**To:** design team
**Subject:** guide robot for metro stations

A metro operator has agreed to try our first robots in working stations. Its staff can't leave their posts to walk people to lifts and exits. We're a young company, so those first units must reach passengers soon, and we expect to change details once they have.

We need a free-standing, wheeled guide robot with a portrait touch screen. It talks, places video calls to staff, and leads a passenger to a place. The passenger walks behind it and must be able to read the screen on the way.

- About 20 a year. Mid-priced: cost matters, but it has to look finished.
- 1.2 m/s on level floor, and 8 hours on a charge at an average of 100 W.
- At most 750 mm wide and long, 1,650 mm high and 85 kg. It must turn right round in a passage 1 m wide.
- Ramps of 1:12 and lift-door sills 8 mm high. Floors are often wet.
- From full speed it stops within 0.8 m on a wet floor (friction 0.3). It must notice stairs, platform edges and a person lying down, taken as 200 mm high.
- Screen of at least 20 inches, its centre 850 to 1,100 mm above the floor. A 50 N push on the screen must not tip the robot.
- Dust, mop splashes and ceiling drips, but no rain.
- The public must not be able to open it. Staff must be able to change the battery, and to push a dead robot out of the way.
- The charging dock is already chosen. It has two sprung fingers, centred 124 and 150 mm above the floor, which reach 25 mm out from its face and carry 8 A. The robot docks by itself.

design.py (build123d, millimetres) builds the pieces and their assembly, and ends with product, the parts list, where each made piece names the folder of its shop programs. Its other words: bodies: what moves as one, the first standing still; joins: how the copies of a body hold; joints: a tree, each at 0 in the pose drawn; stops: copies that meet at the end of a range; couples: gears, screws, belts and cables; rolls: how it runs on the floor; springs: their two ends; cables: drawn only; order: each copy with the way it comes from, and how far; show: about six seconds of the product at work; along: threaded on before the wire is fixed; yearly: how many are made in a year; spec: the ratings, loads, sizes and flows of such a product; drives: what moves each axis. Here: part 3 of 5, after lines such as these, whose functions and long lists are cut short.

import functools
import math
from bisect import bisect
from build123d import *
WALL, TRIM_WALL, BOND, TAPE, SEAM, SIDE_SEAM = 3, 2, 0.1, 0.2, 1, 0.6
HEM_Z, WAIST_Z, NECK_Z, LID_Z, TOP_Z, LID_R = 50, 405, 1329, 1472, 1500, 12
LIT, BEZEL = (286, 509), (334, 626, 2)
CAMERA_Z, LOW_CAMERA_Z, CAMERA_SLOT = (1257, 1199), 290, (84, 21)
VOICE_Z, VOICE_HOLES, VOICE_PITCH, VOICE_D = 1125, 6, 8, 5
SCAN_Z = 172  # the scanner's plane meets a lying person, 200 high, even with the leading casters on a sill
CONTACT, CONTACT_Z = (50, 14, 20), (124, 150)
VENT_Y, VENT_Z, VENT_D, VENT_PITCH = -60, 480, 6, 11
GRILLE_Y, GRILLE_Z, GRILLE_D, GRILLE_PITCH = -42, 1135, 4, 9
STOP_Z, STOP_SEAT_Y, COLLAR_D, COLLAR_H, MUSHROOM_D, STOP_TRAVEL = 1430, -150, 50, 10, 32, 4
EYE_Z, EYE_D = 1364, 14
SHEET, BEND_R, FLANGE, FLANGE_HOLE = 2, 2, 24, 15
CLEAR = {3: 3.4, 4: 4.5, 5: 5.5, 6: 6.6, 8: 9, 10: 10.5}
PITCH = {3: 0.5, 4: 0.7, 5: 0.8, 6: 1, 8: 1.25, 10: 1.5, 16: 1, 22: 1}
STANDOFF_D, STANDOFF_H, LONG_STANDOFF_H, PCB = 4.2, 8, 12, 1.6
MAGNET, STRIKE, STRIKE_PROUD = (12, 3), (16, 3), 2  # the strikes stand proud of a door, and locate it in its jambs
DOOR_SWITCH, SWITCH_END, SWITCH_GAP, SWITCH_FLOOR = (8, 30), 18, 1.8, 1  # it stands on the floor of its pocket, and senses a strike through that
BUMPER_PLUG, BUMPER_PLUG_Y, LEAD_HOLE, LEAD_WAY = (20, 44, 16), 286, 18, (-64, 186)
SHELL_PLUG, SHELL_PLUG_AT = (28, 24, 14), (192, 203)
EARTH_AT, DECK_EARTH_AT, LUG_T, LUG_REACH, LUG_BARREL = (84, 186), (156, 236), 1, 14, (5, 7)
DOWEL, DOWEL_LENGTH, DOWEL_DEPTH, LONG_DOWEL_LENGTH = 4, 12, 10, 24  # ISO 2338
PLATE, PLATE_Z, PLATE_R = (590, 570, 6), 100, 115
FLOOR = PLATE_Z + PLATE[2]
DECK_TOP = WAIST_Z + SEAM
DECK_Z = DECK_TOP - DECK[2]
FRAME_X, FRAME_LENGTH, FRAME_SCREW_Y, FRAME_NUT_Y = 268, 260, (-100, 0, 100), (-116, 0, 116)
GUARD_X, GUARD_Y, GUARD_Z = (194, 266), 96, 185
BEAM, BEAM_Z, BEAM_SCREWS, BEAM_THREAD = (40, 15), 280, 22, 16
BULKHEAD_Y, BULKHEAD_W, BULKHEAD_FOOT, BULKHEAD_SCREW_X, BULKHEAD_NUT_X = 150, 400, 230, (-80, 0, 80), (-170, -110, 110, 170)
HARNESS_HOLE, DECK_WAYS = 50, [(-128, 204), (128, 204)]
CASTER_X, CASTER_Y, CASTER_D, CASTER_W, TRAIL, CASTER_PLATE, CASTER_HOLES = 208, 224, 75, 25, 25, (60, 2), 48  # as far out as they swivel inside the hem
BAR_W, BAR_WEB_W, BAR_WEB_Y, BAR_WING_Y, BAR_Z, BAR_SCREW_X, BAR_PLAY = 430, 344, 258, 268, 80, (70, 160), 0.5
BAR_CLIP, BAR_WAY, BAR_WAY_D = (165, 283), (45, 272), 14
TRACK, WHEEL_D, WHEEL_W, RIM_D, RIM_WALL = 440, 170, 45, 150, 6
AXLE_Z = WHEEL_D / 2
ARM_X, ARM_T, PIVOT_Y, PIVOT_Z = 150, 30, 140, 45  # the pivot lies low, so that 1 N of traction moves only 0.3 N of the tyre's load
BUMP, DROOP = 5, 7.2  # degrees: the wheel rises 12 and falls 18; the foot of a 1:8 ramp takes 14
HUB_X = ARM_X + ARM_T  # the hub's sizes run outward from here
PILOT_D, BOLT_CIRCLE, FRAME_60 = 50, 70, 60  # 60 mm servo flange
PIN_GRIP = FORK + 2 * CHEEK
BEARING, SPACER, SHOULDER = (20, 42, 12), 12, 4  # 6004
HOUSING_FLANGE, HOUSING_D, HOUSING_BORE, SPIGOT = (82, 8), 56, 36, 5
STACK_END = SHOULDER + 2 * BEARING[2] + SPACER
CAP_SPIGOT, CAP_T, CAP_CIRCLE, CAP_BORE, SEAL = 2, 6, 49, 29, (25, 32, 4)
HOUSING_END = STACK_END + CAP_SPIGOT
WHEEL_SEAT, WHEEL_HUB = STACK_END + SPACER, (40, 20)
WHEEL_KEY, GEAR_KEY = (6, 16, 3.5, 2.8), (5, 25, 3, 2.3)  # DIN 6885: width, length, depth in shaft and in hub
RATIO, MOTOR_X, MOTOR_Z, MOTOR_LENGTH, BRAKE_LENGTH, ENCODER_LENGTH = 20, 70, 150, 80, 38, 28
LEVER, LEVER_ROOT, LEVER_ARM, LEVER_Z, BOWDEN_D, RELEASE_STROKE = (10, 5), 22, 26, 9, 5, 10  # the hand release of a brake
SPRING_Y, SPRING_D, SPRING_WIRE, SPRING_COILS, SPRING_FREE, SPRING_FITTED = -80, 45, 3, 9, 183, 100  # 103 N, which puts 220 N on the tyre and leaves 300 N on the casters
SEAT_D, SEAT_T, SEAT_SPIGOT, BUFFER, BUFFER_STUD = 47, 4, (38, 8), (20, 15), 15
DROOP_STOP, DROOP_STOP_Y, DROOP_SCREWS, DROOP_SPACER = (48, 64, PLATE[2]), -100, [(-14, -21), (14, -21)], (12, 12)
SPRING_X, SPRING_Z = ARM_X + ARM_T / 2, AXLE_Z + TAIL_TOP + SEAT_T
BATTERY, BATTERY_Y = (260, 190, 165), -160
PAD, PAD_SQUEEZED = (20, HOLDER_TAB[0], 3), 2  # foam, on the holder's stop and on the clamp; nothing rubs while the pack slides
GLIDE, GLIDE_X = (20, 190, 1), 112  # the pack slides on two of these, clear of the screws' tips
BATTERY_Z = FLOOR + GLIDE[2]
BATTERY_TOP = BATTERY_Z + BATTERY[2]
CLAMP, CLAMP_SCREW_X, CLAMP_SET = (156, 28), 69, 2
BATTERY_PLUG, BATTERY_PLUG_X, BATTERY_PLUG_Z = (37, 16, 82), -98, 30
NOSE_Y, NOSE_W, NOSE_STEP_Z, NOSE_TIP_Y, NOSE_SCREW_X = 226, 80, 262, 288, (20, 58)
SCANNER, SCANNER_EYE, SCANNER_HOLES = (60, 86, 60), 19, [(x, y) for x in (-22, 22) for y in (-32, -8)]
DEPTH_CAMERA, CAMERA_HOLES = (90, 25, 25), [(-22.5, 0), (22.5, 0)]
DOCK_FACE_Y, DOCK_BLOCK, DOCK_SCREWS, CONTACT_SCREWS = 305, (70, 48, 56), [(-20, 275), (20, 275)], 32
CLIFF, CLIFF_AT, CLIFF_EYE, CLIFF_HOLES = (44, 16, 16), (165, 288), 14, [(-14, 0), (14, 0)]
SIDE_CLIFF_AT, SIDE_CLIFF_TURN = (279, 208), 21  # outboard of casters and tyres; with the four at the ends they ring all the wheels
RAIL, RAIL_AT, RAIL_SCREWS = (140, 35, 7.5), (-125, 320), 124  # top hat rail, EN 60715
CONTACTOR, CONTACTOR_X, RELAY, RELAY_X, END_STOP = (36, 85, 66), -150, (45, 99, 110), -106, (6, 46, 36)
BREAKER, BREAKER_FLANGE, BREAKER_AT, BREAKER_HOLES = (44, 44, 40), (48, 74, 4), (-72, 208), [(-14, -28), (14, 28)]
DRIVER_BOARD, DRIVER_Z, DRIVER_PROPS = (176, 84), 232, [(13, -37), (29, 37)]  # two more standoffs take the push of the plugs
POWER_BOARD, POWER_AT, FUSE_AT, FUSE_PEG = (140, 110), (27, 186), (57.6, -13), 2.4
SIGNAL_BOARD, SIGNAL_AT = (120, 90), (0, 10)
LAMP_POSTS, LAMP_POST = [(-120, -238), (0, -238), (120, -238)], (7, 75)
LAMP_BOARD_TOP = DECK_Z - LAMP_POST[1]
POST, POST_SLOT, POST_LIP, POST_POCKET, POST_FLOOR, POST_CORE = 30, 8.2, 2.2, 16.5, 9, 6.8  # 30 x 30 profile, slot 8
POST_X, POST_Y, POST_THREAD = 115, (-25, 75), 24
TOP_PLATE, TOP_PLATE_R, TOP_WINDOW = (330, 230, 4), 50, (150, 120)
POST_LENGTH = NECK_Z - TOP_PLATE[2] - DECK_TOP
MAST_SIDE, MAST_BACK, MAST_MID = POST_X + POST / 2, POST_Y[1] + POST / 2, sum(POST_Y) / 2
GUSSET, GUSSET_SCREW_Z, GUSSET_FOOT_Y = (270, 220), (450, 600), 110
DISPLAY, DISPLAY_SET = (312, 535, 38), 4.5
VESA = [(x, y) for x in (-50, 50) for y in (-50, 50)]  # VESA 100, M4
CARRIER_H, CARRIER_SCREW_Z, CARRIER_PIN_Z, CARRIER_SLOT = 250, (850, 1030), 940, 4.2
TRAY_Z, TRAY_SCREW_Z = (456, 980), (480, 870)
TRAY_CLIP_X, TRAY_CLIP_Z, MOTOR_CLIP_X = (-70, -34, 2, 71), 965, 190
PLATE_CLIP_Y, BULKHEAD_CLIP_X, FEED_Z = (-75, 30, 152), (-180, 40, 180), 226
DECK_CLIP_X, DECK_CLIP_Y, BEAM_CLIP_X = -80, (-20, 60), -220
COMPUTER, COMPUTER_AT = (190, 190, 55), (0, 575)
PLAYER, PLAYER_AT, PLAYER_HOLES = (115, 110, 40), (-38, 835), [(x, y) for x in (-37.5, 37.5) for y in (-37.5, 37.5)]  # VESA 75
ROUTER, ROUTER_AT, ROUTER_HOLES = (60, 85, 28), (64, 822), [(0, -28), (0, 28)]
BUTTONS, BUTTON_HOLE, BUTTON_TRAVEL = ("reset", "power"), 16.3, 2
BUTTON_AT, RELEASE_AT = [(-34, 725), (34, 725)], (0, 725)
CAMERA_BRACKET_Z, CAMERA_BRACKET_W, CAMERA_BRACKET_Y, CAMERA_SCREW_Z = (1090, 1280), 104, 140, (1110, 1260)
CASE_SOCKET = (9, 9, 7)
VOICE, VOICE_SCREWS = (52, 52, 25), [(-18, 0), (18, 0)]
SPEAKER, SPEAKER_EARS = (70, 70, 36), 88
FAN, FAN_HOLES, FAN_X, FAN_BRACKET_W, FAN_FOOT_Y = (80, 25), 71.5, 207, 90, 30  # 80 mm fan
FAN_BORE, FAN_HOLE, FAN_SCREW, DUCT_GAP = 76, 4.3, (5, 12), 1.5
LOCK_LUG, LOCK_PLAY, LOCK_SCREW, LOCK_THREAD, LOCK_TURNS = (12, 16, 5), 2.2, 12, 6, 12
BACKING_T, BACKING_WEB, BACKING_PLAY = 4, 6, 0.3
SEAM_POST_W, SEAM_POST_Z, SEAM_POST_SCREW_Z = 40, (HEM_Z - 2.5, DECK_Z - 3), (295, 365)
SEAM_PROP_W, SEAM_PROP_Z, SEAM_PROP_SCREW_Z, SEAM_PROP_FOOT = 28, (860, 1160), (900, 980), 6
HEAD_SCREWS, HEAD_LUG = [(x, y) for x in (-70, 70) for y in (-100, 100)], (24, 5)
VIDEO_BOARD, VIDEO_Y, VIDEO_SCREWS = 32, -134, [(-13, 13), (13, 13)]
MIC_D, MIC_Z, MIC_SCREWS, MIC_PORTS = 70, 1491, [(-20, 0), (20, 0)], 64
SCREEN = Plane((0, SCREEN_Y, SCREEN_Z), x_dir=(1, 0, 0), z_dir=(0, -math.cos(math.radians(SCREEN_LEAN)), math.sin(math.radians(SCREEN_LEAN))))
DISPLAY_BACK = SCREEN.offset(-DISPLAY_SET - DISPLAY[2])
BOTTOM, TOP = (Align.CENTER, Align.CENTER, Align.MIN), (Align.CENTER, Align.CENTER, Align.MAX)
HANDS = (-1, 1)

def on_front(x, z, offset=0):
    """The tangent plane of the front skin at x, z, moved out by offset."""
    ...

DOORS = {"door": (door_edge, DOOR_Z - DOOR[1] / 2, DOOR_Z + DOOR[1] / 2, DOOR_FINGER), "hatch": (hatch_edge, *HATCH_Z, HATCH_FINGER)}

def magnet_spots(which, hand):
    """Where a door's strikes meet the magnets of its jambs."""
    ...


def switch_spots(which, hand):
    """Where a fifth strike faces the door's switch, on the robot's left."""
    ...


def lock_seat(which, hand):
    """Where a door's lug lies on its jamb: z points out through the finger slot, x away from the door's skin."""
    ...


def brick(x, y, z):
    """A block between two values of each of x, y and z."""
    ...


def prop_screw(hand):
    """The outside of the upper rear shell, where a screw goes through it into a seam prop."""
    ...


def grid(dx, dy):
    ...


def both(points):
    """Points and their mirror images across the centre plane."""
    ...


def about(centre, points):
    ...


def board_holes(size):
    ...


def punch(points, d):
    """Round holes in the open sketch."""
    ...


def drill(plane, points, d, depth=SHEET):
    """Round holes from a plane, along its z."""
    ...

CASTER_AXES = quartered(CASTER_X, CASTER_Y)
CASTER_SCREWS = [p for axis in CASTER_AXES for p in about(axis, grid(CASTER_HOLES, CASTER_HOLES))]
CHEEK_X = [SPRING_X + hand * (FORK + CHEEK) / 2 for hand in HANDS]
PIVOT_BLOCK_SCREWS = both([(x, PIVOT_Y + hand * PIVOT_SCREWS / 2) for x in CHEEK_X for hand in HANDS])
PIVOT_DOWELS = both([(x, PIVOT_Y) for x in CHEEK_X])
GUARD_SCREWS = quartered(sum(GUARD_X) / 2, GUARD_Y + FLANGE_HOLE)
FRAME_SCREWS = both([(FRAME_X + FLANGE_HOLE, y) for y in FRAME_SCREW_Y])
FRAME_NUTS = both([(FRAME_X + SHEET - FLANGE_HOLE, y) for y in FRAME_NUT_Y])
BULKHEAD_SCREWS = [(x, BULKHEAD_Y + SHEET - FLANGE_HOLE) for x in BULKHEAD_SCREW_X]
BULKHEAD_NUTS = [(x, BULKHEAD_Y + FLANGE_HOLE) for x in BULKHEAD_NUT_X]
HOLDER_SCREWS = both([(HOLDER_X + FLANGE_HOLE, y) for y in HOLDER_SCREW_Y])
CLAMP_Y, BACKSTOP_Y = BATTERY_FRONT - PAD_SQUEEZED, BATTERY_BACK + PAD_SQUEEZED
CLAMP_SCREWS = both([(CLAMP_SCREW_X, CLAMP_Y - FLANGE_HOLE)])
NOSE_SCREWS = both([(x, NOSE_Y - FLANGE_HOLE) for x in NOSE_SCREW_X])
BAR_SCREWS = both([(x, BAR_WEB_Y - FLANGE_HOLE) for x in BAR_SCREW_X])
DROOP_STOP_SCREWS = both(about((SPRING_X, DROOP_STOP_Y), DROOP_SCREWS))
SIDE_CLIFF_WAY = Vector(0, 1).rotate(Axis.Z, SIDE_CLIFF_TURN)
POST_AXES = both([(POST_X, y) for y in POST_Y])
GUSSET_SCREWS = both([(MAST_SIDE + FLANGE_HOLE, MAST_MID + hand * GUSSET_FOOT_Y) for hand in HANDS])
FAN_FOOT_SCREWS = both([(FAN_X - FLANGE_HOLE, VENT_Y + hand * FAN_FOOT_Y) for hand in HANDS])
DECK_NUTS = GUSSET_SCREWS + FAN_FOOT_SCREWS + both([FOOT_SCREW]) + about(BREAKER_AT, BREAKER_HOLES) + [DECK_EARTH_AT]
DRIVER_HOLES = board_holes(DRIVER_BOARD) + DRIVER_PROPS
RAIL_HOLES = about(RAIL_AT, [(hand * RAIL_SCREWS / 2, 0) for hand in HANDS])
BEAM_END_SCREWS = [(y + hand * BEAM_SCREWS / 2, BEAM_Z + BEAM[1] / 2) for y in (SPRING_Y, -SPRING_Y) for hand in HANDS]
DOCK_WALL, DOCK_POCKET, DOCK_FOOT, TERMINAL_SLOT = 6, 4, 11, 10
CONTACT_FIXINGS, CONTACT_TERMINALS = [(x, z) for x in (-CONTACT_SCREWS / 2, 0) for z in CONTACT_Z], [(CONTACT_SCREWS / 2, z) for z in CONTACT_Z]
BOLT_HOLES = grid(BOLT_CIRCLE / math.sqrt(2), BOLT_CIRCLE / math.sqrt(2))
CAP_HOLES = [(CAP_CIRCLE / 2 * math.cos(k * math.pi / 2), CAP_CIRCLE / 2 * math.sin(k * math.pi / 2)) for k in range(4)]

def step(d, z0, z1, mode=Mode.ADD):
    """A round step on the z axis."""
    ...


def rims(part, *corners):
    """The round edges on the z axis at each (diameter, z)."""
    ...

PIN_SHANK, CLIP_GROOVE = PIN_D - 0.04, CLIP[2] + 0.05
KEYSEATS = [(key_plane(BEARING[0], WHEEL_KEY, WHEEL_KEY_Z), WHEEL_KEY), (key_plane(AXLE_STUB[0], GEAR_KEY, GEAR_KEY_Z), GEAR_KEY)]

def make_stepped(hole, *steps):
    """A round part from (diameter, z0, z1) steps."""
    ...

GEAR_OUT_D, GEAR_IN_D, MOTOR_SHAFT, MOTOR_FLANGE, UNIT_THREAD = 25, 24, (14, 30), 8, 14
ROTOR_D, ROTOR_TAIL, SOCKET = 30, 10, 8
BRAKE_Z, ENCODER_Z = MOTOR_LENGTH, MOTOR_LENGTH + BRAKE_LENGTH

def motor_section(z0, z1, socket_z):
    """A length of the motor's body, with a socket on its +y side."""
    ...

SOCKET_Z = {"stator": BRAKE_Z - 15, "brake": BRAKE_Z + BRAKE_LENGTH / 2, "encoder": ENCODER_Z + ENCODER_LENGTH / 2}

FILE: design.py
def make_motor_stator():
    with BuildPart() as part:
        with BuildSketch():
            RectangleRounded(FRAME_60, FRAME_60, 4)
            punch(BOLT_HOLES, CLEAR[5])
        extrude(amount=MOTOR_FLANGE)
        add(motor_section(MOTOR_FLANGE, BRAKE_Z, SOCKET_Z["stator"]))
        step(PILOT_D - 0.04, -3, 0)
        step(MOTOR_SHAFT[0] + 0.1, -3, BRAKE_Z, Mode.SUBTRACT)
        step(ROTOR_D + 1, 14.8, BRAKE_Z, Mode.SUBTRACT)
    return part.part


def make_motor_rotor():
    with BuildPart() as part:
        step(MOTOR_SHAFT[0], -MOTOR_SHAFT[1], 15)
        step(ROTOR_D, 15, BRAKE_Z - 0.2)
        step(ROTOR_TAIL, BRAKE_Z - 0.2, ENCODER_Z + 15)
        add(brick((0, MOTOR_SHAFT[0] / 2 + 2), (-GEAR_KEY[0] / 2, GEAR_KEY[0] / 2), (-MOTOR_SHAFT[1] + 2, -7)))
    return part.part


LEVER_PIVOT, LEVER_PIN = Plane((0, -LEVER_ROOT, BRAKE_Z + LEVER_Z), x_dir=(0, 1, 0), z_dir=(1, 0, 0)), 4
LEVER_EYE, LEVER_RATIO = -LEVER_ROOT - LEVER_ARM, round(math.degrees(1 / LEVER_ARM), 1)  # degrees for each mm of cable


def make_motor_brake():
    """Its release lever swings in a slot on its -y side, under the abutment of a control cable."""
    half, z = LEVER[0] / 2, LEVER_PIVOT.origin.Z
    with BuildPart() as part:
        add(motor_section(BRAKE_Z, ENCODER_Z, SOCKET_Z["brake"]))
        add(brick((-half - 1, half + 1), (LEVER_EYE - 6, 0), (ENCODER_Z - 6, ENCODER_Z)))
        add(brick((-half - 0.1, half + 0.1), (-FRAME_60, 6 - LEVER_ROOT), (z - 5, z + 9)), mode=Mode.SUBTRACT)
        add(Solid.make_cylinder(LEVER_PIN / 2, LEVER[0] + 2, LEVER_PIVOT.offset(-half - 1)))
        drill(Plane.XY.offset(ENCODER_Z - 6), [(0, LEVER_EYE)], BOWDEN_D + 0.4, 6)
        step(ROTOR_TAIL + 0.1, BRAKE_Z, ENCODER_Z, Mode.SUBTRACT)
    return part.part


def make_brake_lever():
    with BuildPart() as part:
        with BuildSketch(LEVER_PIVOT):
            Circle(LEVER_PIN)
            Rectangle(LEVER_ARM + 4, LEVER[1], align=(Align.MAX, Align.CENTER))
            punch([(0, 0)], LEVER_PIN + 0.1)
        extrude(amount=LEVER[0] / 2, both=True)
    return part.part


MONITOR_SOCKET_Z = ENCODER_Z + ENCODER_LENGTH + SOCKET


def make_motor_encoder():
    """Two separate heads: the driver's has its socket at the side, the safety controller's on top."""
    with BuildPart() as part:
        add(motor_section(ENCODER_Z, ENCODER_Z + ENCODER_LENGTH, SOCKET_Z["encoder"]))
        step(12, ENCODER_Z + ENCODER_LENGTH, MONITOR_SOCKET_Z)
        step(ROTOR_TAIL + 0.5, ENCODER_Z, ENCODER_Z + 16, Mode.SUBTRACT)
    return part.part


# The caster stands on z = 0 about its swivel; the wheel trails toward -y.
CASTER_AXLE = Plane((0, -TRAIL, CASTER_D / 2), z_dir=(1, 0, 0))
RACE_Z, RACE_D, KINGPIN, CASTER_PIN = 90, 44, 12, 8


def make_caster_plate():
    with BuildPart() as part:
        with BuildSketch(Plane.XY.offset(PLATE_Z)):
            RectangleRounded(CASTER_PLATE[0], CASTER_PLATE[0], 6)
            punch(grid(CASTER_HOLES, CASTER_HOLES), CLEAR[6])
        extrude(amount=-CASTER_PLATE[1])
        step(RACE_D, RACE_Z, PLATE_Z - CASTER_PLATE[1])
        step(KINGPIN, RACE_Z - 8.2, RACE_Z)
        step(KINGPIN + 8, RACE_Z - 11, RACE_Z - 8.2)
    return part.part


def make_caster_fork():
    gap = CASTER_W / 2 + 2
    with BuildPart() as part:
        with BuildSketch(Plane.YZ) as cheek:
            Polygon((-TRAIL - 10, CASTER_D / 2 - 10), (-TRAIL + 10, CASTER_D / 2 - 10), (19, RACE_Z - 14), (19, RACE_Z - 6), (-TRAIL - 4, RACE_Z - 6), align=None)
            fillet(cheek.vertices().group_by(Axis.Y)[0], 8)
        extrude(amount=gap + 3, both=True)
        add(brick((-gap, gap), (-60, 60), (0, RACE_Z - 8)), mode=Mode.SUBTRACT)
        step(RACE_D, RACE_Z - 8, RACE_Z - 0.1)
        step(KINGPIN + 0.1, RACE_Z - 8, RACE_Z, Mode.SUBTRACT)
        add(Solid.make_cylinder(CASTER_PIN / 2, 2 * gap + 10, CASTER_AXLE.offset(-gap - 5)))
    return part.part


def make_caster_wheel():
    with BuildPart() as part:
        step(CASTER_D, -CASTER_W / 2, CASTER_W / 2)
        fillet(part.edges().filter_by(GeomType.CIRCLE), 5)
        step(22, -CASTER_W / 2 - 1.8, CASTER_W / 2 + 1.8)
        step(CASTER_PIN + 0.1, -CASTER_W, CASTER_W, Mode.SUBTRACT)
    return part.part


def make_case(piece, size, radius, holes=(), d=4):
    """A cased unit that stands on z = 0, with tapped holes in its back and a socket wherever a lead ends on it."""
    ends = [Plane(PLACES[piece][0]).to_local_coords(Vector(lead["through"][k][1])) for lead in CABLES for k in (0, -1)]
    sockets = [p for p in ends if abs(p.X) < size[0] / 2 + 1 and abs(p.Y) < size[1] / 2 + 1 and -1 < p.Z < size[2] + 1]
    with BuildPart() as part:
        with BuildSketch():
            if 2 * radius >= size[1]:
                SlotOverall(*size[:2])
            else:
                RectangleRounded(*size[:2], radius)
        extrude(amount=size[2])
        if holes:
            drill(Plane.XY, holes, d, 2.5 * d)
        with Locations(*sockets):
            Box(*CASE_SOCKET)
    return part.part


def make_battery():
    with BuildPart() as part:
        Box(*BATTERY, align=BOTTOM)
        fillet(part.edges(), 5)
        with Locations((BATTERY_PLUG_X, -(BATTERY[1] + BATTERY_PLUG[1]) / 2, BATTERY_PLUG_Z)):
            Box(*BATTERY_PLUG, align=BOTTOM)  # socket for power and data with its plug, which pulls out upward
        add(Solid.make_cylinder(11, 8, Plane((-BATTERY_PLUG_X, -BATTERY[1] / 2, 115), z_dir=(0, -1, 0))))  # main switch
        add(brick((-60, 60), (-BATTERY[1] / 2 - 18, 0), (105, 125)))  # handle
        add(brick((-48, 48), (-BATTERY[1] / 2 - 12, -BATTERY[1] / 2), (100, 130)), mode=Mode.SUBTRACT)
    return part.part


def make_scanner():
    """z = 0 is its back, y is up."""
    axis = Plane((0, 0, SCANNER[2] / 2), z_dir=(0, 1, 0))
    with BuildPart() as part:
        add(brick((-SCANNER[0] / 2, SCANNER[0] / 2), (-SCANNER[1] / 2, 2), (0, SCANNER[2])))
        fillet(part.edges().filter_by(Axis.Y), 5)
        add(Solid.make_cone(28, 24, SCANNER[1] / 2 - 2, axis.offset(2)))
        drill(Plane.XY, SCANNER_HOLES, 3, 7.5)
    return part.part


def make_display_glass():
    with BuildPart() as part:
        with BuildSketch(Plane.XY.offset(DISPLAY[2])):
            RectangleRounded(*LIT, 1)
        extrude(amount=DISPLAY_SET)
    return part.part


def make_speaker():
    """A boxed speaker with two ears."""
    with BuildPart() as part:
        with BuildSketch():
            RectangleRounded(22, SPEAKER_EARS + 14, 6)
            punch([(0, hand * SPEAKER_EARS / 2) for hand in HANDS], CLEAR[5])
        extrude(amount=SHEET)
        Box(*SPEAKER, align=BOTTOM)
        with Locations((0, 0, SPEAKER[2])):
            Cone(10, 28, 8, align=TOP, mode=Mode.SUBTRACT)
    return part.part


def make_fan():
    with BuildPart() as part:
        with BuildSketch():
            RectangleRounded(FAN[0], FAN[0], 4)
            punch([(0, 0)], FAN_BORE)
            punch(grid(FAN_HOLES, FAN_HOLES), FAN_HOLE)
            Circle(16)
            with PolarLocations(FAN[0] / 3, 7):
                Rectangle(FAN[0] / 3 - 1, 2)
        extrude(amount=FAN[1])
    return part.part


RAIL_WEB = 27


def make_rail():
    length, width, height = RAIL
    with BuildPart() as part:
        Box(length, RAIL_WEB, height, align=BOTTOM)
        add(brick((-length / 2, length / 2), (-width / 2, width / 2), (height - 1, height)))
        add(brick((-length, length), (1 - RAIL_WEB / 2, RAIL_WEB / 2 - 1), (1, height)), mode=Mode.SUBTRACT)
        drill(Plane.XY, [(hand * RAIL_SCREWS / 2, 0) for hand in HANDS], CLEAR[4], 1)
    return part.part


def make_rail_unit(size):
    """A module whose foot hooks behind the lips of the rail."""
    width, height, depth = size
    with BuildPart() as part:
        add(brick((-width / 2, width / 2), (-height / 2, height / 2), (3, depth - 18)))
        add(brick((-width / 2, width / 2), (-22.5, 22.5), (3, depth)))
        add(brick((-width, width), (-RAIL_WEB / 2 - 1, RAIL_WEB / 2 + 1), (0, RAIL[2])), mode=Mode.SUBTRACT)
        add(brick((-width, width), (-RAIL[1] / 2, RAIL[1] / 2), (RAIL[2] - 1, RAIL[2])), mode=Mode.SUBTRACT)
    return part.part


def make_breaker():
    with BuildPart() as part:
        with BuildSketch():
            RectangleRounded(*BREAKER_FLANGE[:2], 4)
            punch(BREAKER_HOLES, CLEAR[5])
        extrude(amount=BREAKER_FLANGE[2])
        with BuildSketch():
            RectangleRounded(*BREAKER[:2], 4)
        extrude(amount=BREAKER[2])
        add(brick((-14, 14), (8, 14), (BREAKER[2], BREAKER[2] + 7)))  # lever
    return part.part


STOP_BEZEL, STOP_BARREL, STOP_STEM = 5, 22, 12


def make_stop_body():
    """z = 0 lies on the collar's floor."""
    with BuildPart() as part:
        step(29, 0, STOP_BEZEL)
        step(22, -STOP_BARREL, 0)
        step(STOP_STEM + 0.2, -STOP_BARREL + 2, STOP_BEZEL, Mode.SUBTRACT)
        step(STOP_STEM + 4.2, -STOP_BARREL + 2, -8, Mode.SUBTRACT)
    return part.part


def make_stop_mushroom():
    foot = STOP_BEZEL + STOP_TRAVEL
    with BuildPart() as part:
        step(MUSHROOM_D, foot, foot + 10)
        fillet(rims(part, (MUSHROOM_D, foot + 10)), 6)
        step(STOP_STEM, -8, foot)
        step(STOP_STEM + 4, -11, -8)
    return part.part


def make_stop_contacts():
    with BuildPart() as part:
        step(30, -8, 0)
        add(brick((-15, 15), (-20, 20), (-44, -8)))
        step(22, -18, 0, Mode.SUBTRACT)
    return part.part


def make_service_switch():
    with BuildPart() as part:
        step(19, 0, 3)
        step(16, -22, 0)
        step(10.2, -6, 3, Mode.SUBTRACT)
        step(13.2, -6 - BUTTON_TRAVEL, -4, Mode.SUBTRACT)
    return part.part


def make_service_button():
    return make_stepped(0, (10, -4, 3 + BUTTON_TRAVEL), (13, -6, -4))


RELEASE_BARREL, RELEASE_TAIL = 40, -32


def make_release_body():
    with BuildPart() as part:
        step(19, 0, 3)
        step(16, -RELEASE_BARREL, 0)
        step(8.2, RELEASE_TAIL, 3, Mode.SUBTRACT)
        step(13.2, RELEASE_TAIL, RELEASE_TAIL + 4 + RELEASE_STROKE, Mode.SUBTRACT)
        step(2 * BOWDEN_D + 1.4, -RELEASE_BARREL, RELEASE_TAIL, Mode.SUBTRACT)
    return part.part


def make_release_handle():
    with BuildPart() as part:
        step(13, RELEASE_TAIL, RELEASE_TAIL + 4)
        step(8, RELEASE_TAIL + 4, 22)
        with BuildSketch(Plane.XY.offset(22)):
            SlotOverall(44, 16, rotation=90)
        extrude(amount=14)
    return part.part


def make_video_camera():
    """z = 0 is the lens side of its board."""
    with BuildPart() as part:
        Box(VIDEO_BOARD, VIDEO_BOARD, PCB, align=BOTTOM)
        step(EYE_D, -20, 0)
        drill(Plane.XY, VIDEO_SCREWS, 2.4, PCB)
    return part.part


def make_microphones():
    with BuildPart() as part:
        step(MIC_D, -PCB, 0)
        step(24, -PCB - 4, -PCB)
        drill(Plane.XY.offset(-PCB), MIC_SCREWS, 2.4, PCB)
    return part.part


# ---------------------------------------------------------------- where each copy goes, and in what order
# Every screw that goes into metal, and every set screw, is set with medium thread locker; it is not listed among the joins
UP, DOWN, FRONT, REAR = (0, 0, 1), (0, 0, -1), (0, -1, 0), (0, 1, 0)
HERE, TURNED = Location(), Rot(0, 0, 180)
PLACES, JOINS, BODIES, ORDER = {}, [], {"frame": []}, []


def fit(piece, *places, body=None):
    """Sets copies of a piece, and gives their names."""
    known = PLACES.setdefault(piece, [])
    names = [f"{piece}-{len(known) + k + 1}" for k in range(len(places))]
    known += [place.location if isinstance(place, Plane) else place for place in places]
    if body:
        BODIES.setdefault(body, []).extend(names)
    return names


def copies(piece, shape):
    return [place * shape for place in PLACES[piece]]


def spots(plane, points):
    return [plane.location * Pos(x, y, 0) for x, y in points]


def upon(z, points):
    return spots(Plane.XY.offset(z), points)


def under(z, points):
    return [Pos(x, y, z) * Rot(180, 0, 0) for x, y in points]


def behind(plane, points, sheet=SHEET):
    """On the far side of the sheet that a unit stands on."""
    return [place * Pos(0, 0, -sheet) * Rot(180, 0, 0) for place in spots(plane, points)]


def rearward(x, y, z):
    return Plane((x, y, z), x_dir=(-1, 0, 0), z_dir=REAR)


def sideways(hand, x, y, z):
    return Plane((hand * x, y, z), x_dir=(0, hand, 0), z_dir=(hand, 0, 0))


def turned(turn, way):
    return tuple(-v if turn is TURNED and k < 2 else v for k, v in enumerate(way))


def axis_of(place):
    return [round(v, 4) for v in Plane(place).z_dir] if isinstance(place, Location) else [round(v, 4) for v in place.z_dir]


def put(steps, names, way=None, travel=40):
    steps.append({"put": names, **({"from": list(way), "travel": travel} if way else {})})
    return names


def drive_in(steps, piece, places, travel=30, body=None, back=False):
    """Sets copies that go in along their own axes, as screws do."""
    names, ways = fit(piece, *places, body=body), {}
    for name, place in zip(names, places):
        ways.setdefault(tuple(-v if back else v for v in axis_of(place)), []).append(name)
    for way, some in ways.items():
        put(steps, some, way, travel)
    return names


def join(names, other, how):
    JOINS.extend([name, other[0], how] for name in names)


def group(steps, name):
    """A sub-assembly that is built on the bench."""
    steps.append({"group": name, "steps": []})
    return steps[-1]["steps"]


def mount_board(steps, piece, sheet, plane, holes, standoff="Standoff", height=STANDOFF_H):
    """Presses standoffs into a sheet, and screws a board to them."""
    join(drive_in(steps, standoff, spots(plane.offset(-height), holes), back=True), sheet, "press")
    board = put(steps, fit(piece, plane), axis_of(plane))
    drive_in(steps, "Screw M3x6", spots(plane.offset(PCB), holes))
    return board

def mount_unit(steps, piece, plane, holes, screw, sheet=SHEET, way=None):
    """Screws a bought unit to a sheet from behind."""
    unit = put(steps, fit(piece, plane), way or axis_of(plane), 60)
    drive_in(steps, screw, behind(plane, holes, sheet), 20)
    return unit


def stick(steps, piece, base, *places):
    """Self-adhesive parts."""
    join(drive_in(steps, piece, places, 15), base, "glue")


def earth(steps, place, screw):
    """A bonding lug on a screw of its own; the washer's teeth bite through the coat."""
    for k, piece in enumerate(("Toothed washer", "Cable lug M5", screw)):
        drive_in(steps, piece, [place * Pos(0, 0, k * LUG_T)])


SIDE = {-1: "left", 1: "right"}
JOINTS, STOPS, COUPLES, SPRINGS, DRIVES, WHEELS = [], [], [], [], [], []


def hinge(name, on, moves, at, axis, **more):
    JOINTS.append({"name": name, "type": "hinge", "on": on, "moves": moves, "at": list(at), "axis": list(axis), **more})


def fit_casters():
    for k, (x, y) in enumerate(CASTER_AXES, 1):
        fork, roller = f"caster fork {k}", f"caster wheel {k}"
        wheel = fit("Caster wheel", Pos(x, y) * TURNED * CASTER_AXLE.location, body=roller)
        put(ORDER, fit("Caster plate", Pos(x, y)) + fit("Caster fork", Pos(x, y) * TURNED, body=fork) + wheel, DOWN)
        hinge(f"caster swivel {k}", "frame", fork, (x, y, RACE_Z), UP)
        hinge(roller, fork, roller, (x, y + TRAIL, CASTER_D / 2), (1, 0, 0))
        WHEELS.append([roller, *wheel])
    drive_in(ORDER, "Screw M6x8", under(PLATE_Z - CASTER_PLATE[1], CASTER_SCREWS))


def fit_drive(hand):
    """One sprung drive: motor, gearbox, axle and wheel on a swing arm. It goes into the bare plate from below.

    To change one later, take the battery out: the motor's plugs and release cable are reached through its tunnel.
    """
    side = SIDE[hand]
    arm, wheel, rotor, lever = f"{side} arm", f"{side} wheel", f"{side} rotor", f"{side} brake lever"
    out, inward = (hand, 0, 0), (-hand, 0, 0)
    hub = Plane((hand * HUB_X, 0, AXLE_Z), x_dir=UP, z_dir=out)
    gear, motor = hub.offset(-ARM_T), Plane((hand * MOTOR_X, 0, MOTOR_Z), x_dir=(0, -hand, 0), z_dir=UP)
    pivot = Plane((hand * SPRING_X, PIVOT_Y, PIVOT_Z), x_dir=UP, z_dir=out)

    steps = group(ORDER, f"{side} hub")
    put(steps, fit("Bearing housing", hub, body=arm))
    rings = []
    for z in (SHOULDER, STACK_END - BEARING[2]):
        rings.append(fit("Bearing outer ring", hub.offset(z), body=arm) + fit("Bearing inner ring", hub.offset(z), body=wheel))
    put(steps, rings[0], out, 50)
    axle = put(steps, fit("Axle", hub, body=wheel), inward, 90)
    put(steps, fit("Outer spacer", hub.offset(SHOULDER + BEARING[2]), body=arm), out, 70)
    put(steps, fit("Inner spacer", hub.offset(SHOULDER + BEARING[2]), body=wheel), out, 70)
    put(steps, rings[1], out, 60)
    join([inner for _, inner in rings], axle, "press")  # the outer rings slide in, and the cap clamps them
    put(steps, fit("Inner spacer", hub.offset(STACK_END), body=wheel), out, 50)
    cap = put(steps, fit("Bearing cap", hub.offset(HOUSING_END), body=arm), out, 50)
    join(put(steps, fit("Lip seal", hub.offset(HOUSING_END + CAP_T - SEAL[2]), body=arm), out, 50), cap, "press")
    drive_in(steps, "Screw M3x12", spots(hub.offset(HOUSING_END + CAP_T), CAP_HOLES), body=arm)
    for name, (seat, _) in zip(("Wheel key", "Gearbox key"), KEYSEATS):
        put(steps, fit(name, hub.location * seat.location, body=wheel), UP, 20)

    steps = group(ORDER, f"{side} tyred wheel")
    rim = put(steps, fit("Wheel rim", hub, body=wheel))
    tyre = put(steps, fit("Tyre", hub, body=wheel), out, 60)
    join(tyre, rim, "glue")

    steps = group(ORDER, f"{side} drive")
    swing_arm = put(steps, fit("Swing arm", Plane((hand * SPRING_X - ARM_T / 2, 0, AXLE_Z), x_dir=REAR, z_dir=(1, 0, 0)), body=arm))
    join(drive_in(steps, "Flanged bush", [pivot.offset(ARM_T / 2), pivot.reverse().offset(ARM_T / 2)], body=arm), swing_arm, "press")
    put(steps, [f"@{side} hub"], out, 80)
    output, pinion = fit("Gearbox output", gear, body=wheel), fit("Gearbox input", motor, body=rotor)
    put(steps, fit("Gearbox", gear, body=arm) + output + pinion, inward, 50)
    drive_in(steps, "Screw M5x50", spots(hub.offset(HOUSING_FLANGE[1]), BOLT_HOLES), 70, arm)
    stator, shaft = fit("Motor stator", motor, body=arm), fit("Motor rotor", motor, body=rotor)
    brake = fit("Motor brake", motor, body=arm) + fit("Brake lever", motor, body=lever)
    put(steps, stator + shaft + brake + fit("Motor encoder", motor, body=arm), UP, 50)
    join(output, axle, "press")
    join(pinion, shaft, "press")
    drive_in(steps, "Screw M5x20", spots(motor.offset(MOTOR_FLANGE), BOLT_HOLES), 170, arm)
    put(steps, [f"@{side} tyred wheel"], out, 70)
    put(steps, fit("Axle washer", hub.offset(WHEEL_SEAT + WHEEL_HUB[1]), body=wheel), out)
    drive_in(steps, "Screw M8x20", [hub.offset(WHEEL_SEAT + WHEEL_HUB[1] + AXLE_WASHER[1])], body=wheel)
    put(steps, fit("Spring seat", Pos(hand * SPRING_X, SPRING_Y, SPRING_Z - SEAT_T), body=arm), UP)
    bump = put(steps, fit("Rubber buffer", Pos(hand * SPRING_X, SPRING_Y, SPRING_Z), body=arm), UP)

    steps = group(ORDER, f"{side} droop stop")
    stop_z, stop_screws = PLATE_Z - DROOP_SPACER[1] - DROOP_STOP[2], [p for p in DROOP_STOP_SCREWS if p[0] * hand > 0]
    put(steps, fit("Droop stop", Pos(hand * SPRING_X, DROOP_STOP_Y, stop_z)))
    droop = put(steps, fit("Rubber buffer", Pos(hand * SPRING_X, SPRING_Y, stop_z + DROOP_STOP[2])), UP)
    drive_in(steps, "Lock nut M6", under(stop_z, [(hand * SPRING_X, SPRING_Y)]), 15)
    drive_in(steps, "Droop spacer", upon(stop_z + DROOP_STOP[2], stop_screws))

    steps = group(ORDER, f"{side} clevis")
    clevis = put(steps, fit("Pivot block", Plane(pivot.origin, x_dir=REAR, z_dir=(1, 0, 0))))
    join(drive_in(steps, "Dowel", upon(FLOOR - DOWEL_LENGTH, [p for p in PIVOT_DOWELS if p[0] * hand > 0]), 20), clevis, "press")
    put(ORDER, [f"@{side} clevis"], DOWN)
    drive_in(ORDER, "Screw M6x16", upon(FLOOR, [p for p in PIVOT_BLOCK_SCREWS if p[0] * hand > 0]))

    put(ORDER, [f"@{side} drive"], DOWN, 260)
    put(ORDER, fit("Pivot pin", pivot.offset(PIN_GRIP / 2)), out, 100)
    put(ORDER, fit("Pin clip", pivot.offset(-PIN_GRIP / 2 - 0.1 - CLIP_GROOVE + 0.02)), DOWN, 25)
    drive_in(ORDER, "Set screw", under(PIVOT_Z - PIN_SHANK / 2 - SET_SCREW[1], [(hand * x, PIVOT_Y) for x in CHEEK_X]))
    put(ORDER, [f"@{side} droop stop"], DOWN)
    drive_in(ORDER, "Screw M6x25", under(stop_z, stop_screws))
    spring = put(ORDER, fit("Spring", Pos(hand * SPRING_X, SPRING_Y, SPRING_Z)), UP)

    hinge(f"{side} suspension", "frame", arm, pivot.origin, (1, 0, 0), range=[-BUMP, DROOP])
    hinge(wheel, arm, wheel, (hand * TRACK / 2, 0, AXLE_Z), (1, 0, 0))
    hinge(rotor, arm, rotor, motor.origin, UP)
    hinge(lever, arm, lever, motor.from_local_coords(LEVER_PIVOT.origin), (0, hand, 0), range=[0, round(LEVER_RATIO * RELEASE_STROKE)])
    STOPS.append({"joint": f"{side} suspension", "at": -BUMP, "between": [*bump, f"Spring plunger-{HANDS.index(hand) + 1}"]})
    STOPS.append({"joint": f"{side} suspension", "at": DROOP, "between": swing_arm + droop})
    COUPLES.append({"follows": rotor, "drive": wheel, "ratio": hand * RATIO, "between": pinion + output, "unit": True})
    COUPLES.append({"follows": lever, "drive": "brake release", "ratio": LEVER_RATIO, "cable": True})
    SPRINGS.append({"copy": spring[0], "from": [arm, [hand * SPRING_X, SPRING_Y, SPRING_Z]], "to": ["frame", [hand * SPRING_X, SPRING_Y, SPRING_Z + SPRING_FITTED]]})
    # 0.48 N m rated, limited to 0.9 N m and 2700 rpm by the driver; 20:1 at 85%. It sets off at 0.5 m/s2, with the body level; the peak is for sills.
    DRIVES.append({"joint": wheel, "by": stator + shaft, "rated": 8, "peak": 15, "speed": 810, "brake": True})
    WHEELS.append([wheel, *tyre])


AXLE_WASHER, SET_SCREW, NUT_M10 = (23, 4), (5, 8), (16, 8.4)


def fit_chassis():
    plate = put(ORDER, fit("Base plate", Pos(0, 0, PLATE_Z)))
    fit_casters()
    for hand in HANDS:
        fit_drive(hand)
    join(drive_in(ORDER, "Plate grommet", upon(PLATE_Z, [LEAD_WAY]), 15), plate, "snap")
    stick(ORDER, "Cable clip", plate, *under(PLATE_Z, [(0, y) for y in PLATE_CLIP_Y]))
    earth(ORDER, Pos(*EARTH_AT, FLOOR), "Screw M5x8")
    for name, turn in (("front", TURNED), ("rear", HERE)):
        steps = group(ORDER, f"{name} bumper bar")
        bar = put(steps, fit("Bumper bar", turn))
        stick(steps, "Bumper plug", bar, turn * under(BAR_Z, [(0, BUMPER_PLUG_Y)])[0])
        stick(steps, "Cable clip", bar, *[turn * place * Rot(0, 0, 90) for place in upon(BAR_Z + SHEET, both([BAR_CLIP]))])
        join(drive_in(steps, "Bar grommet", [turn * place for place in upon(BAR_Z, both([BAR_WAY]))], 15), bar, "snap")
        for hand in HANDS:
            mount_unit(steps, "Cliff sensor", Plane(turn * cliff_seat(hand).location), CLIFF_HOLES, "Screw M3x8")
        put(ORDER, [f"@{name} bumper bar"], turned(turn, REAR), 100)
        drive_in(ORDER, "Screw M5x8", [turn * place for place in under(PLATE_Z - SHEET, BAR_SCREWS)])
        for hand in HANDS:
            mount_unit(ORDER, "Cliff sensor", Plane(turn * side_cliff_seat(hand).location), CLIFF_HOLES, "Screw M3x12", PLATE[2])
    put(ORDER, fit("Mudguard", *upon(0, both([(sum(GUARD_X) / 2, 0)]))), UP, 90)
    drive_in(ORDER, "Screw M5x8", upon(FLOOR + SHEET, GUARD_SCREWS))
    stick(ORDER, "Glide strip", plate, *upon(FLOOR, both([(GLIDE_X, BATTERY_Y)])))
    steps = group(ORDER, "battery holder")
    stick(steps, "Battery pad", put(steps, fit("Battery holder", HERE)), Plane((0, BACKSTOP_Y, BATTERY_TOP - PAD[0] + 2), x_dir=UP, z_dir=FRONT))
    put(ORDER, ["@battery holder"], UP)
    drive_in(ORDER, "Screw M5x8", upon(FLOOR + SHEET, HOLDER_SCREWS))

    for hand, turn in zip(HANDS, (TURNED, HERE)):
        steps = group(ORDER, f"{SIDE[hand]} frame")
        frame = put(steps, fit("Side frame", turn))
        join(drive_in(steps, "Clinch nut M5", under(DECK_Z - SHEET, [p for p in FRAME_NUTS if p[0] * hand > 0]), 15), frame, "press")
        mount_board(steps, "Driver board", frame, driver_plane(hand), DRIVER_HOLES)
        put(ORDER, [f"@{SIDE[hand]} frame"], UP, 60)
    drive_in(ORDER, "Screw M5x8", upon(FLOOR + SHEET, FRAME_SCREWS))
    for hand, turn in zip(HANDS, (TURNED, HERE)):
        steps = group(ORDER, f"{SIDE[hand]} seam post")
        seats = [Plane((hand * (FRAME_X + SHEET), 0, z), z_dir=(-hand, 0, 0)) for z in SEAM_POST_SCREW_Z]
        post = put(steps, fit("Seam post", turn))
        join(drive_in(steps, "Insert M5", seats, 15), post, "press")
        put(ORDER, [f"@{SIDE[hand]} seam post"], (hand, 0, 0))
        drive_in(ORDER, "Screw M5x10", [seat.offset(SHEET) for seat in seats])

    steps = group(ORDER, "spring beam")
    put(steps, fit("Spring plunger", *upon(SPRING_Z + SPRING_FITTED, [(-SPRING_X, SPRING_Y)])))
    put(steps, fit("Nut M10", *upon(BEAM_Z - NUT_M10[1], [(-SPRING_X, SPRING_Y)])), UP, 50)
    beam = put(steps, fit("Cross beam", Pos(0, SPRING_Y, BEAM_Z)), UP, 50)
    stick(steps, "Cable clip", beam, Pos(BEAM_CLIP_X, SPRING_Y, BEAM_Z + BEAM[1]))
    put(steps, fit("Nut M10", *upon(BEAM_Z - NUT_M10[1], [(SPRING_X, SPRING_Y)])), DOWN, 20)
    put(steps, fit("Spring plunger", *upon(SPRING_Z + SPRING_FITTED, [(SPRING_X, SPRING_Y)])), DOWN, 50)
    put(steps, fit("Nut M10", *upon(BEAM_Z + BEAM[1], both([(SPRING_X, SPRING_Y)]))), UP, 30)
    put(ORDER, ["@spring beam"], UP, 240)
    beam = put(ORDER, fit("Cross beam", Pos(0, -SPRING_Y, BEAM_Z)), UP, 140)
    stick(ORDER, "Cable clip", beam, *upon(BEAM_Z + BEAM[1], [(x, -SPRING_Y) for x in (BEAM_CLIP_X, 0)]))
    stick(ORDER, "Cable clip", beam, *[Plane((hand * MOTOR_CLIP_X, -SPRING_Y, BEAM_Z), x_dir=REAR, z_dir=DOWN) for hand in HANDS])
    drive_in(ORDER, "Screw M6x16", [sideways(hand, FRAME_X + SHEET, y, z) for hand in HANDS for y, z in BEAM_END_SCREWS])

    steps = group(ORDER, "switchgear")
    bulkhead = put(steps, fit("Bulkhead", HERE))
    join(drive_in(steps, "Clinch nut M5", under(DECK_Z - SHEET, BULKHEAD_NUTS), 15), bulkhead, "press")
    join(drive_in(steps, "Clinch nut M4", spots(Plane.XZ.offset(-BULKHEAD_Y), RAIL_HOLES), 15), bulkhead, "press")
    rail = put(steps, fit("Rail", rearward(RAIL_AT[0], BULKHEAD_Y + SHEET, RAIL_AT[1])), REAR)
    drive_in(steps, "Screw M4x8", [rearward(x, BULKHEAD_Y + SHEET + 1, z) for x, z in RAIL_HOLES])
    for piece, x in (("Safety relay", RELAY_X), ("Contactor", CONTACTOR_X)):
        join(put(steps, fit(piece, rearward(x, BULKHEAD_Y + SHEET, RAIL_AT[1])), (-1, 0, 0), 130), rail, "clamp")
    for hand, x, size in ((-1, CONTACTOR_X, CONTACTOR), (1, RELAY_X, RELAY)):
        end = fit("Rail end stop", rearward(x + hand * (size[0] + END_STOP[0] + 0.2) / 2, BULKHEAD_Y + SHEET, RAIL_AT[1]))
        join(put(steps, end, (hand, 0, 0), 40), rail, "clamp")
    stick(steps, "Cable clip", bulkhead, *[Plane((x, BULKHEAD_Y + SHEET, FEED_Z), x_dir=UP, z_dir=REAR) for x in BULKHEAD_CLIP_X])
    put(ORDER, ["@switchgear"], UP, 60)
    drive_in(ORDER, "Screw M5x8", upon(FLOOR + SHEET, BULKHEAD_SCREWS))

    steps = group(ORDER, "dock")
    block = put(steps, fit("Dock block", HERE))
    join(drive_in(steps, "Insert M5", under(FLOOR, DOCK_SCREWS)), block, "press")
    put(steps, fit("Dock contact", *[rearward(0, DOCK_FACE_Y, z) for z in CONTACT_Z]), REAR)
    drive_in(steps, "Screw M4x12", spots(Plane.XZ.offset(DOCK_WALL - DOCK_FACE_Y), CONTACT_FIXINGS))
    for piece, back in (("Cable lug M4", 0), ("Screw M4x8", LUG_T)):
        drive_in(steps, piece, spots(Plane.XZ.offset(back - DOCK_FACE_Y), CONTACT_TERMINALS))
    put(ORDER, ["@dock"], UP)
    drive_in(ORDER, "Screw M5x16", under(PLATE_Z, DOCK_SCREWS))

    steps = group(ORDER, "nose")
    put(steps, fit("Nose bracket", HERE))
    # The scanner hangs head down, clear of the dock block
    mount_unit(steps, "Laser scanner", Plane((0, NOSE_Y, SCAN_Z + SCANNER_EYE), x_dir=(1, 0, 0), z_dir=REAR), SCANNER_HOLES, "Screw M3x8")
    mount_unit(steps, "Depth camera", rearward(0, NOSE_TIP_Y, LOW_CAMERA_Z), CAMERA_HOLES, "Screw M3x8")
    put(ORDER, ["@nose"], UP, 80)
    drive_in(ORDER, "Screw M5x8", upon(FLOOR + SHEET, NOSE_SCREWS))

    put(ORDER, fit("Battery", Pos(0, BATTERY_Y, BATTERY_Z)), FRONT, 240)
    steps = group(ORDER, "battery clamp")
    stick(steps, "Battery pad", put(steps, fit("Battery clamp", HERE)), Plane((0, CLAMP_Y, FLOOR + CLAMP[1] - PAD[0] / 2), x_dir=UP, z_dir=REAR))
    put(ORDER, ["@battery clamp"], FRONT)
    drive_in(ORDER, "Screw M5x8", upon(FLOOR + SHEET, CLAMP_SCREWS))


def driver_plane(hand):
    return sideways(-hand, STANDOFF_H - FRAME_X - SHEET, 0, DRIVER_Z)


def cliff_seat(hand):
    """Under the rear bumper bar, with the sensor's socket inward."""
    return Plane((hand * CLIFF_AT[0], CLIFF_AT[1], BAR_Z), x_dir=(-hand, 0, 0), z_dir=DOWN)


def side_cliff_seat(hand):
    """Under the plate's rear corner, with the sensor's socket toward the bumper bar."""
    return Plane((hand * SIDE_CLIFF_AT[0], SIDE_CLIFF_AT[1], PLATE_Z), x_dir=(hand * SIDE_CLIFF_WAY.X, SIDE_CLIFF_WAY.Y, 0), z_dir=DOWN)


def switch_face(which, hand):
    return [spot.offset(-SWITCH_GAP) for spot in switch_spots(which, hand)]


POWER_PLANE = Plane((*POWER_AT, DECK_Z + LONG_STANDOFF_H), x_dir=(-1, 0, 0), z_dir=UP)
RELEASE_SEAT = rearward(RELEASE_AT[0], MAST_BACK + SHEET, RELEASE_AT[1])
SIGNAL_PLANE = Plane((*SIGNAL_AT, DECK_Z + STANDOFF_H))


def on_post_sides(ys, zs):
    return [sideways(hand, MAST_SIDE, y, z) for hand in HANDS for y in ys for z in zs]


def on_post_backs(zs):
    return [rearward(hand * POST_X, MAST_BACK, z) for hand in HANDS for z in zs]


def fit_mast():
    steps = group(ORDER, "mast")
    deck = put(steps, fit("Deck", Pos(0, 0, DECK_Z)))
    join(drive_in(steps, "Clinch nut M5", under(DECK_Z, DECK_NUTS), 15), deck, "press")
    earth(steps, Pos(*DECK_EARTH_AT, DECK_TOP) * TURNED, "Screw M5x10")
    join(drive_in(steps, "Deck grommet", upon(DECK_Z, DECK_WAYS), 15), deck, "snap")
    stick(steps, "Cable clip", deck, *upon(DECK_TOP, [(DECK_CLIP_X, y) for y in DECK_CLIP_Y]))
    stick(steps, "Shell plug", deck, *upon(DECK_TOP, both([SHELL_PLUG_AT])))
    mount_board(steps, "Signal board", deck, SIGNAL_PLANE, board_holes(SIGNAL_BOARD))
    # The fuses and the breaker lie just inside the hatch's sill.
    mount_board(steps, "Power board", deck, POWER_PLANE, board_holes(POWER_BOARD), "Long standoff", LONG_STANDOFF_H)
    put(steps, fit("Breaker", Pos(*BREAKER_AT, DECK_TOP)), UP)
    drive_in(steps, "Screw M5x12", upon(DECK_TOP + BREAKER_FLANGE[2], about(BREAKER_AT, BREAKER_HOLES)), 50)
    posts = put(steps, fit("Post", *upon(DECK_TOP, POST_AXES)), UP)
    drive_in(steps, "Screw M8x25", under(DECK_Z, POST_AXES))
    put(steps, fit("Lamp board post", *upon(LAMP_BOARD_TOP, LAMP_POSTS)), DOWN)
    drive_in(steps, "Screw M4x12", upon(DECK_TOP, LAMP_POSTS))
    put(steps, fit("Lamp board", Pos(0, 0, LAMP_BOARD_TOP - PCB)), DOWN)
    drive_in(steps, "Screw M4x8", under(LAMP_BOARD_TOP - PCB, LAMP_POSTS))
    seats = {"gusset": on_post_sides(POST_Y, GUSSET_SCREW_Z), "tray": on_post_backs(TRAY_SCREW_Z), "carrier": on_post_sides(POST_Y, CARRIER_SCREW_Z),
             "speaker": on_post_sides(POST_Y[:1], [GRILLE_Z + hand * SPEAKER_EARS / 2 for hand in HANDS]), "camera": on_post_backs(CAMERA_SCREW_Z),
             "prop": on_post_sides(POST_Y[:1], SEAM_PROP_SCREW_Z)}
    put(steps, fit("Slot nut", *[seat.offset(-POST_LIP) for some in seats.values() for seat in some]), UP, POST_LENGTH)
    for seat, post in zip(on_post_sides(POST_Y[1:], [CARRIER_PIN_Z]), posts[1::2]):
        join(drive_in(steps, "Long dowel", [seat.offset(SHEET + 1 - LONG_DOWEL_LENGTH)]), [post], "press")
    slot_screws = lambda steps, what: drive_in(steps, "Screw M5x10", [seat.offset(SHEET) for seat in seats[what]])
    for hand, turn in zip(HANDS, (TURNED, HERE)):
        put(steps, fit("Gusset", Pos(0, MAST_MID) * turn), (hand, 0, 0))
    slot_screws(steps, "gusset")
    drive_in(steps, "Screw M5x10", upon(DECK_TOP + SHEET, GUSSET_SCREWS))
    plate = put(steps, fit("Top plate", Pos(0, 0, NECK_Z - TOP_PLATE[2])), UP)
    join(drive_in(steps, "Clinch nut M4", under(NECK_Z - TOP_PLATE[2], HEAD_SCREWS), 15), plate, "press")
    drive_in(steps, "Screw M8x25", upon(NECK_Z, POST_AXES))
    put(ORDER, ["@mast"], UP, 100)
    drive_in(ORDER, "Screw M5x10", upon(DECK_TOP, FRAME_NUTS + BULKHEAD_NUTS))

    for hand, turn in zip(HANDS, (TURNED, HERE)):
        steps = group(ORDER, f"{SIDE[hand]} fan")
        put(steps, fit("Fan bracket", Pos(0, VENT_Y) * turn))
        mount_unit(steps, "Fan", sideways(hand, FAN_X, VENT_Y, VENT_Z), grid(FAN_HOLES, FAN_HOLES), "Fan screw")
        put(ORDER, [f"@{SIDE[hand]} fan"], UP)
    drive_in(ORDER, "Screw M5x10", upon(DECK_TOP + SHEET, FAN_FOOT_SCREWS))

    steps = group(ORDER, "display")
    put(steps, fit("Screen carrier", HERE))
    put(steps, fit("Display case", DISPLAY_BACK) + fit("Display glass", DISPLAY_BACK), axis_of(SCREEN))
    drive_in(steps, "Screw M4x8", behind(DISPLAY_BACK, VESA))
    put(ORDER, ["@display"], FRONT, 160)
    slot_screws(ORDER, "carrier")
    drive_in(ORDER, "Side speaker", [sideways(hand, MAST_SIDE, POST_Y[0], GRILLE_Z) for hand in HANDS])
    slot_screws(ORDER, "speaker")
    for hand in HANDS:
        steps = group(ORDER, f"{SIDE[hand]} seam prop")
        prop = put(steps, fit(f"{SIDE[hand].capitalize()} seam prop", HERE))
        join(drive_in(steps, "Insert M4", [prop_screw(hand).offset(-WALL - BACKING_PLAY / 2)], 15), prop, "press")
        put(ORDER, [f"@{SIDE[hand]} seam prop"], (hand, 0, 0))
    drive_in(ORDER, "Screw M5x16", [seat.offset(SHEET + SEAM_PROP_FOOT) for seat in seats["prop"]])

    steps = group(ORDER, "computers")
    tray = put(steps, fit("Computer tray", Plane.XZ.offset(-MAST_BACK - SHEET)))
    for piece, (x, z), holes in (("Navigation computer", COMPUTER_AT, VESA), ("Display computer", PLAYER_AT, PLAYER_HOLES), ("Router", ROUTER_AT, ROUTER_HOLES)):
        mount_unit(steps, piece, rearward(x, MAST_BACK + SHEET, z), holes, "Screw M4x8")
    buttons = [rearward(x, MAST_BACK + SHEET, z) for x, z in BUTTON_AT]
    for name, place in zip(BUTTONS, buttons):
        unit = put(steps, fit("Service switch", place) + fit("Service button", place, body=f"{name} button"), REAR)
        JOINTS.append({"name": f"{name} button", "type": "slide", "on": "frame", "moves": f"{name} button", "at": list(place.origin), "axis": list(FRONT), "range": [0, BUTTON_TRAVEL]})
        STOPS.extend({"joint": f"{name} button", "at": at, "between": unit} for at in (0, BUTTON_TRAVEL))
    unit = put(steps, fit("Release body", RELEASE_SEAT) + fit("Release handle", RELEASE_SEAT, body="brake release"), REAR, 60)
    JOINTS.append({"name": "brake release", "type": "slide", "on": "frame", "moves": "brake release", "at": list(RELEASE_SEAT.origin), "axis": list(REAR),
                   "range": [0, RELEASE_STROKE], "holds_by": unit})
    STOPS.extend({"joint": "brake release", "at": at, "between": unit} for at in (0, RELEASE_STROKE))
    drive_in(steps, "Switch nut", [place.offset(-SHEET).reverse() for place in (*buttons, RELEASE_SEAT)], 50)
    stick(steps, "Cable clip", tray, *[rearward(x, MAST_BACK + SHEET, TRAY_CLIP_Z) for x in TRAY_CLIP_X])
    ORDER.append({"put": ["@computers"], "path": [[0, 40, 0], [0, 0, 10], [0, 180, 0]]})  # its legs step over the deck's screws
    slot_screws(ORDER, "tray")

    steps = group(ORDER, "cameras")
    put(steps, fit("Camera bracket", HERE))
    for z in CAMERA_Z:
        mount_unit(steps, "Depth camera", rearward(0, CAMERA_BRACKET_Y, z), CAMERA_HOLES, "Screw M3x8")
    mount_unit(steps, "Voice speaker", rearward(0, CAMERA_BRACKET_Y, VOICE_Z), VOICE_SCREWS, "Screw M3x8")
    put(ORDER, ["@cameras"], REAR)
    slot_screws(ORDER, "camera")


def bond(steps, shell, piece, turn, way=REAR, travel=40):
    names = put(steps, fit(piece, turn), turned(turn, way), travel)
    join(names, shell, "glue")
    return names


def fit_blocks(kind, name, turn, screw, z, way):
    """A pair of blocks with their inserts, set against a plate at height z."""
    blocks = []
    for hand in HANDS:
        steps = group(ORDER, f"{name} {SIDE[hand]} {kind} block")
        blocks += put(steps, fit(f"{SIDE[hand].capitalize()} {kind} block", turn))
        join(drive_in(steps, "Insert M5", [turn * Plane((hand * screw[0], screw[1], z), z_dir=way).location], 15), blocks[-1:], "press")
        put(ORDER, [f"@{name} {SIDE[hand]} {kind} block"], turned(turn, (hand, 0, 0)))
    return blocks


def bond_jambs(steps, shell, which, turn):
    """The door, shimmed in its opening, is the gauge: the jambs cling to its strikes while their glue sets."""
    magnets = []
    for hand in HANDS:
        piece = f"{SIDE[hand].capitalize()} {which} jamb"
        bench = group(steps, piece.lower())
        jamb = put(bench, fit(piece, turn))
        join(drive_in(bench, "Insert M4", [turn * lock_seat(which, hand).location], 10), jamb, "press")
        put(steps, [f"@{piece.lower()}"], turned(turn, REAR))
        join(jamb, shell, "glue")
        some = drive_in(steps, "Magnet", [turn * spot.offset(-MAGNET[1]).location for spot in magnet_spots(which, hand)], 15)
        join(some + drive_in(steps, "Door switch", [turn * face.location for face in switch_face(which, hand)], 20, back=True), jamb, "glue")
        magnets += some
    return magnets


def hang_door(piece, which, place, turn, magnets):
    """A door sticks to four magnets, and two captive security screws lock it; with those undone, it is pulled off by its finger slots."""
    steps = group(ORDER, which)
    leaf = put(steps, fit(piece, place, body=which))
    strikes = drive_in(steps, "Strike", [turn * spot.location for spots_of in (magnet_spots, switch_spots) for hand in HANDS for spot in spots_of(which, hand)], 15, which, True)
    join(strikes, leaf, "glue")
    middle = turn * on_front(0, sum(DOORS[which][1:3]) / 2).location
    locks = {f"{which} screw {k}": turn * lock_seat(which, hand).offset(LOCK_LUG[2]).location for k, hand in enumerate(HANDS, 1)}
    JOINTS.append({"name": which, "type": "slide", "on": "frame", "moves": which, "at": [round(v, 1) for v in middle.position], "axis": list(turned(turn, FRONT)),
                   "range": [0, 60], "loose": True, "after": dict.fromkeys(locks, 360 * LOCK_TURNS), "holds_by": [strikes[0], magnets[0]]})
    put(ORDER, [f"@{which}"], turned(turn, FRONT), 60)
    for name, seat in locks.items():
        drive_in(ORDER, "Door screw", [seat], body=name)
        JOINTS.append({"name": name, "type": "screw", "on": "frame", "moves": name, "at": [round(v, 3) for v in seat.position], "axis": axis_of(seat),
                       "pitch": PITCH[4], "range": [0, 360 * LOCK_TURNS], "comes_out": True})
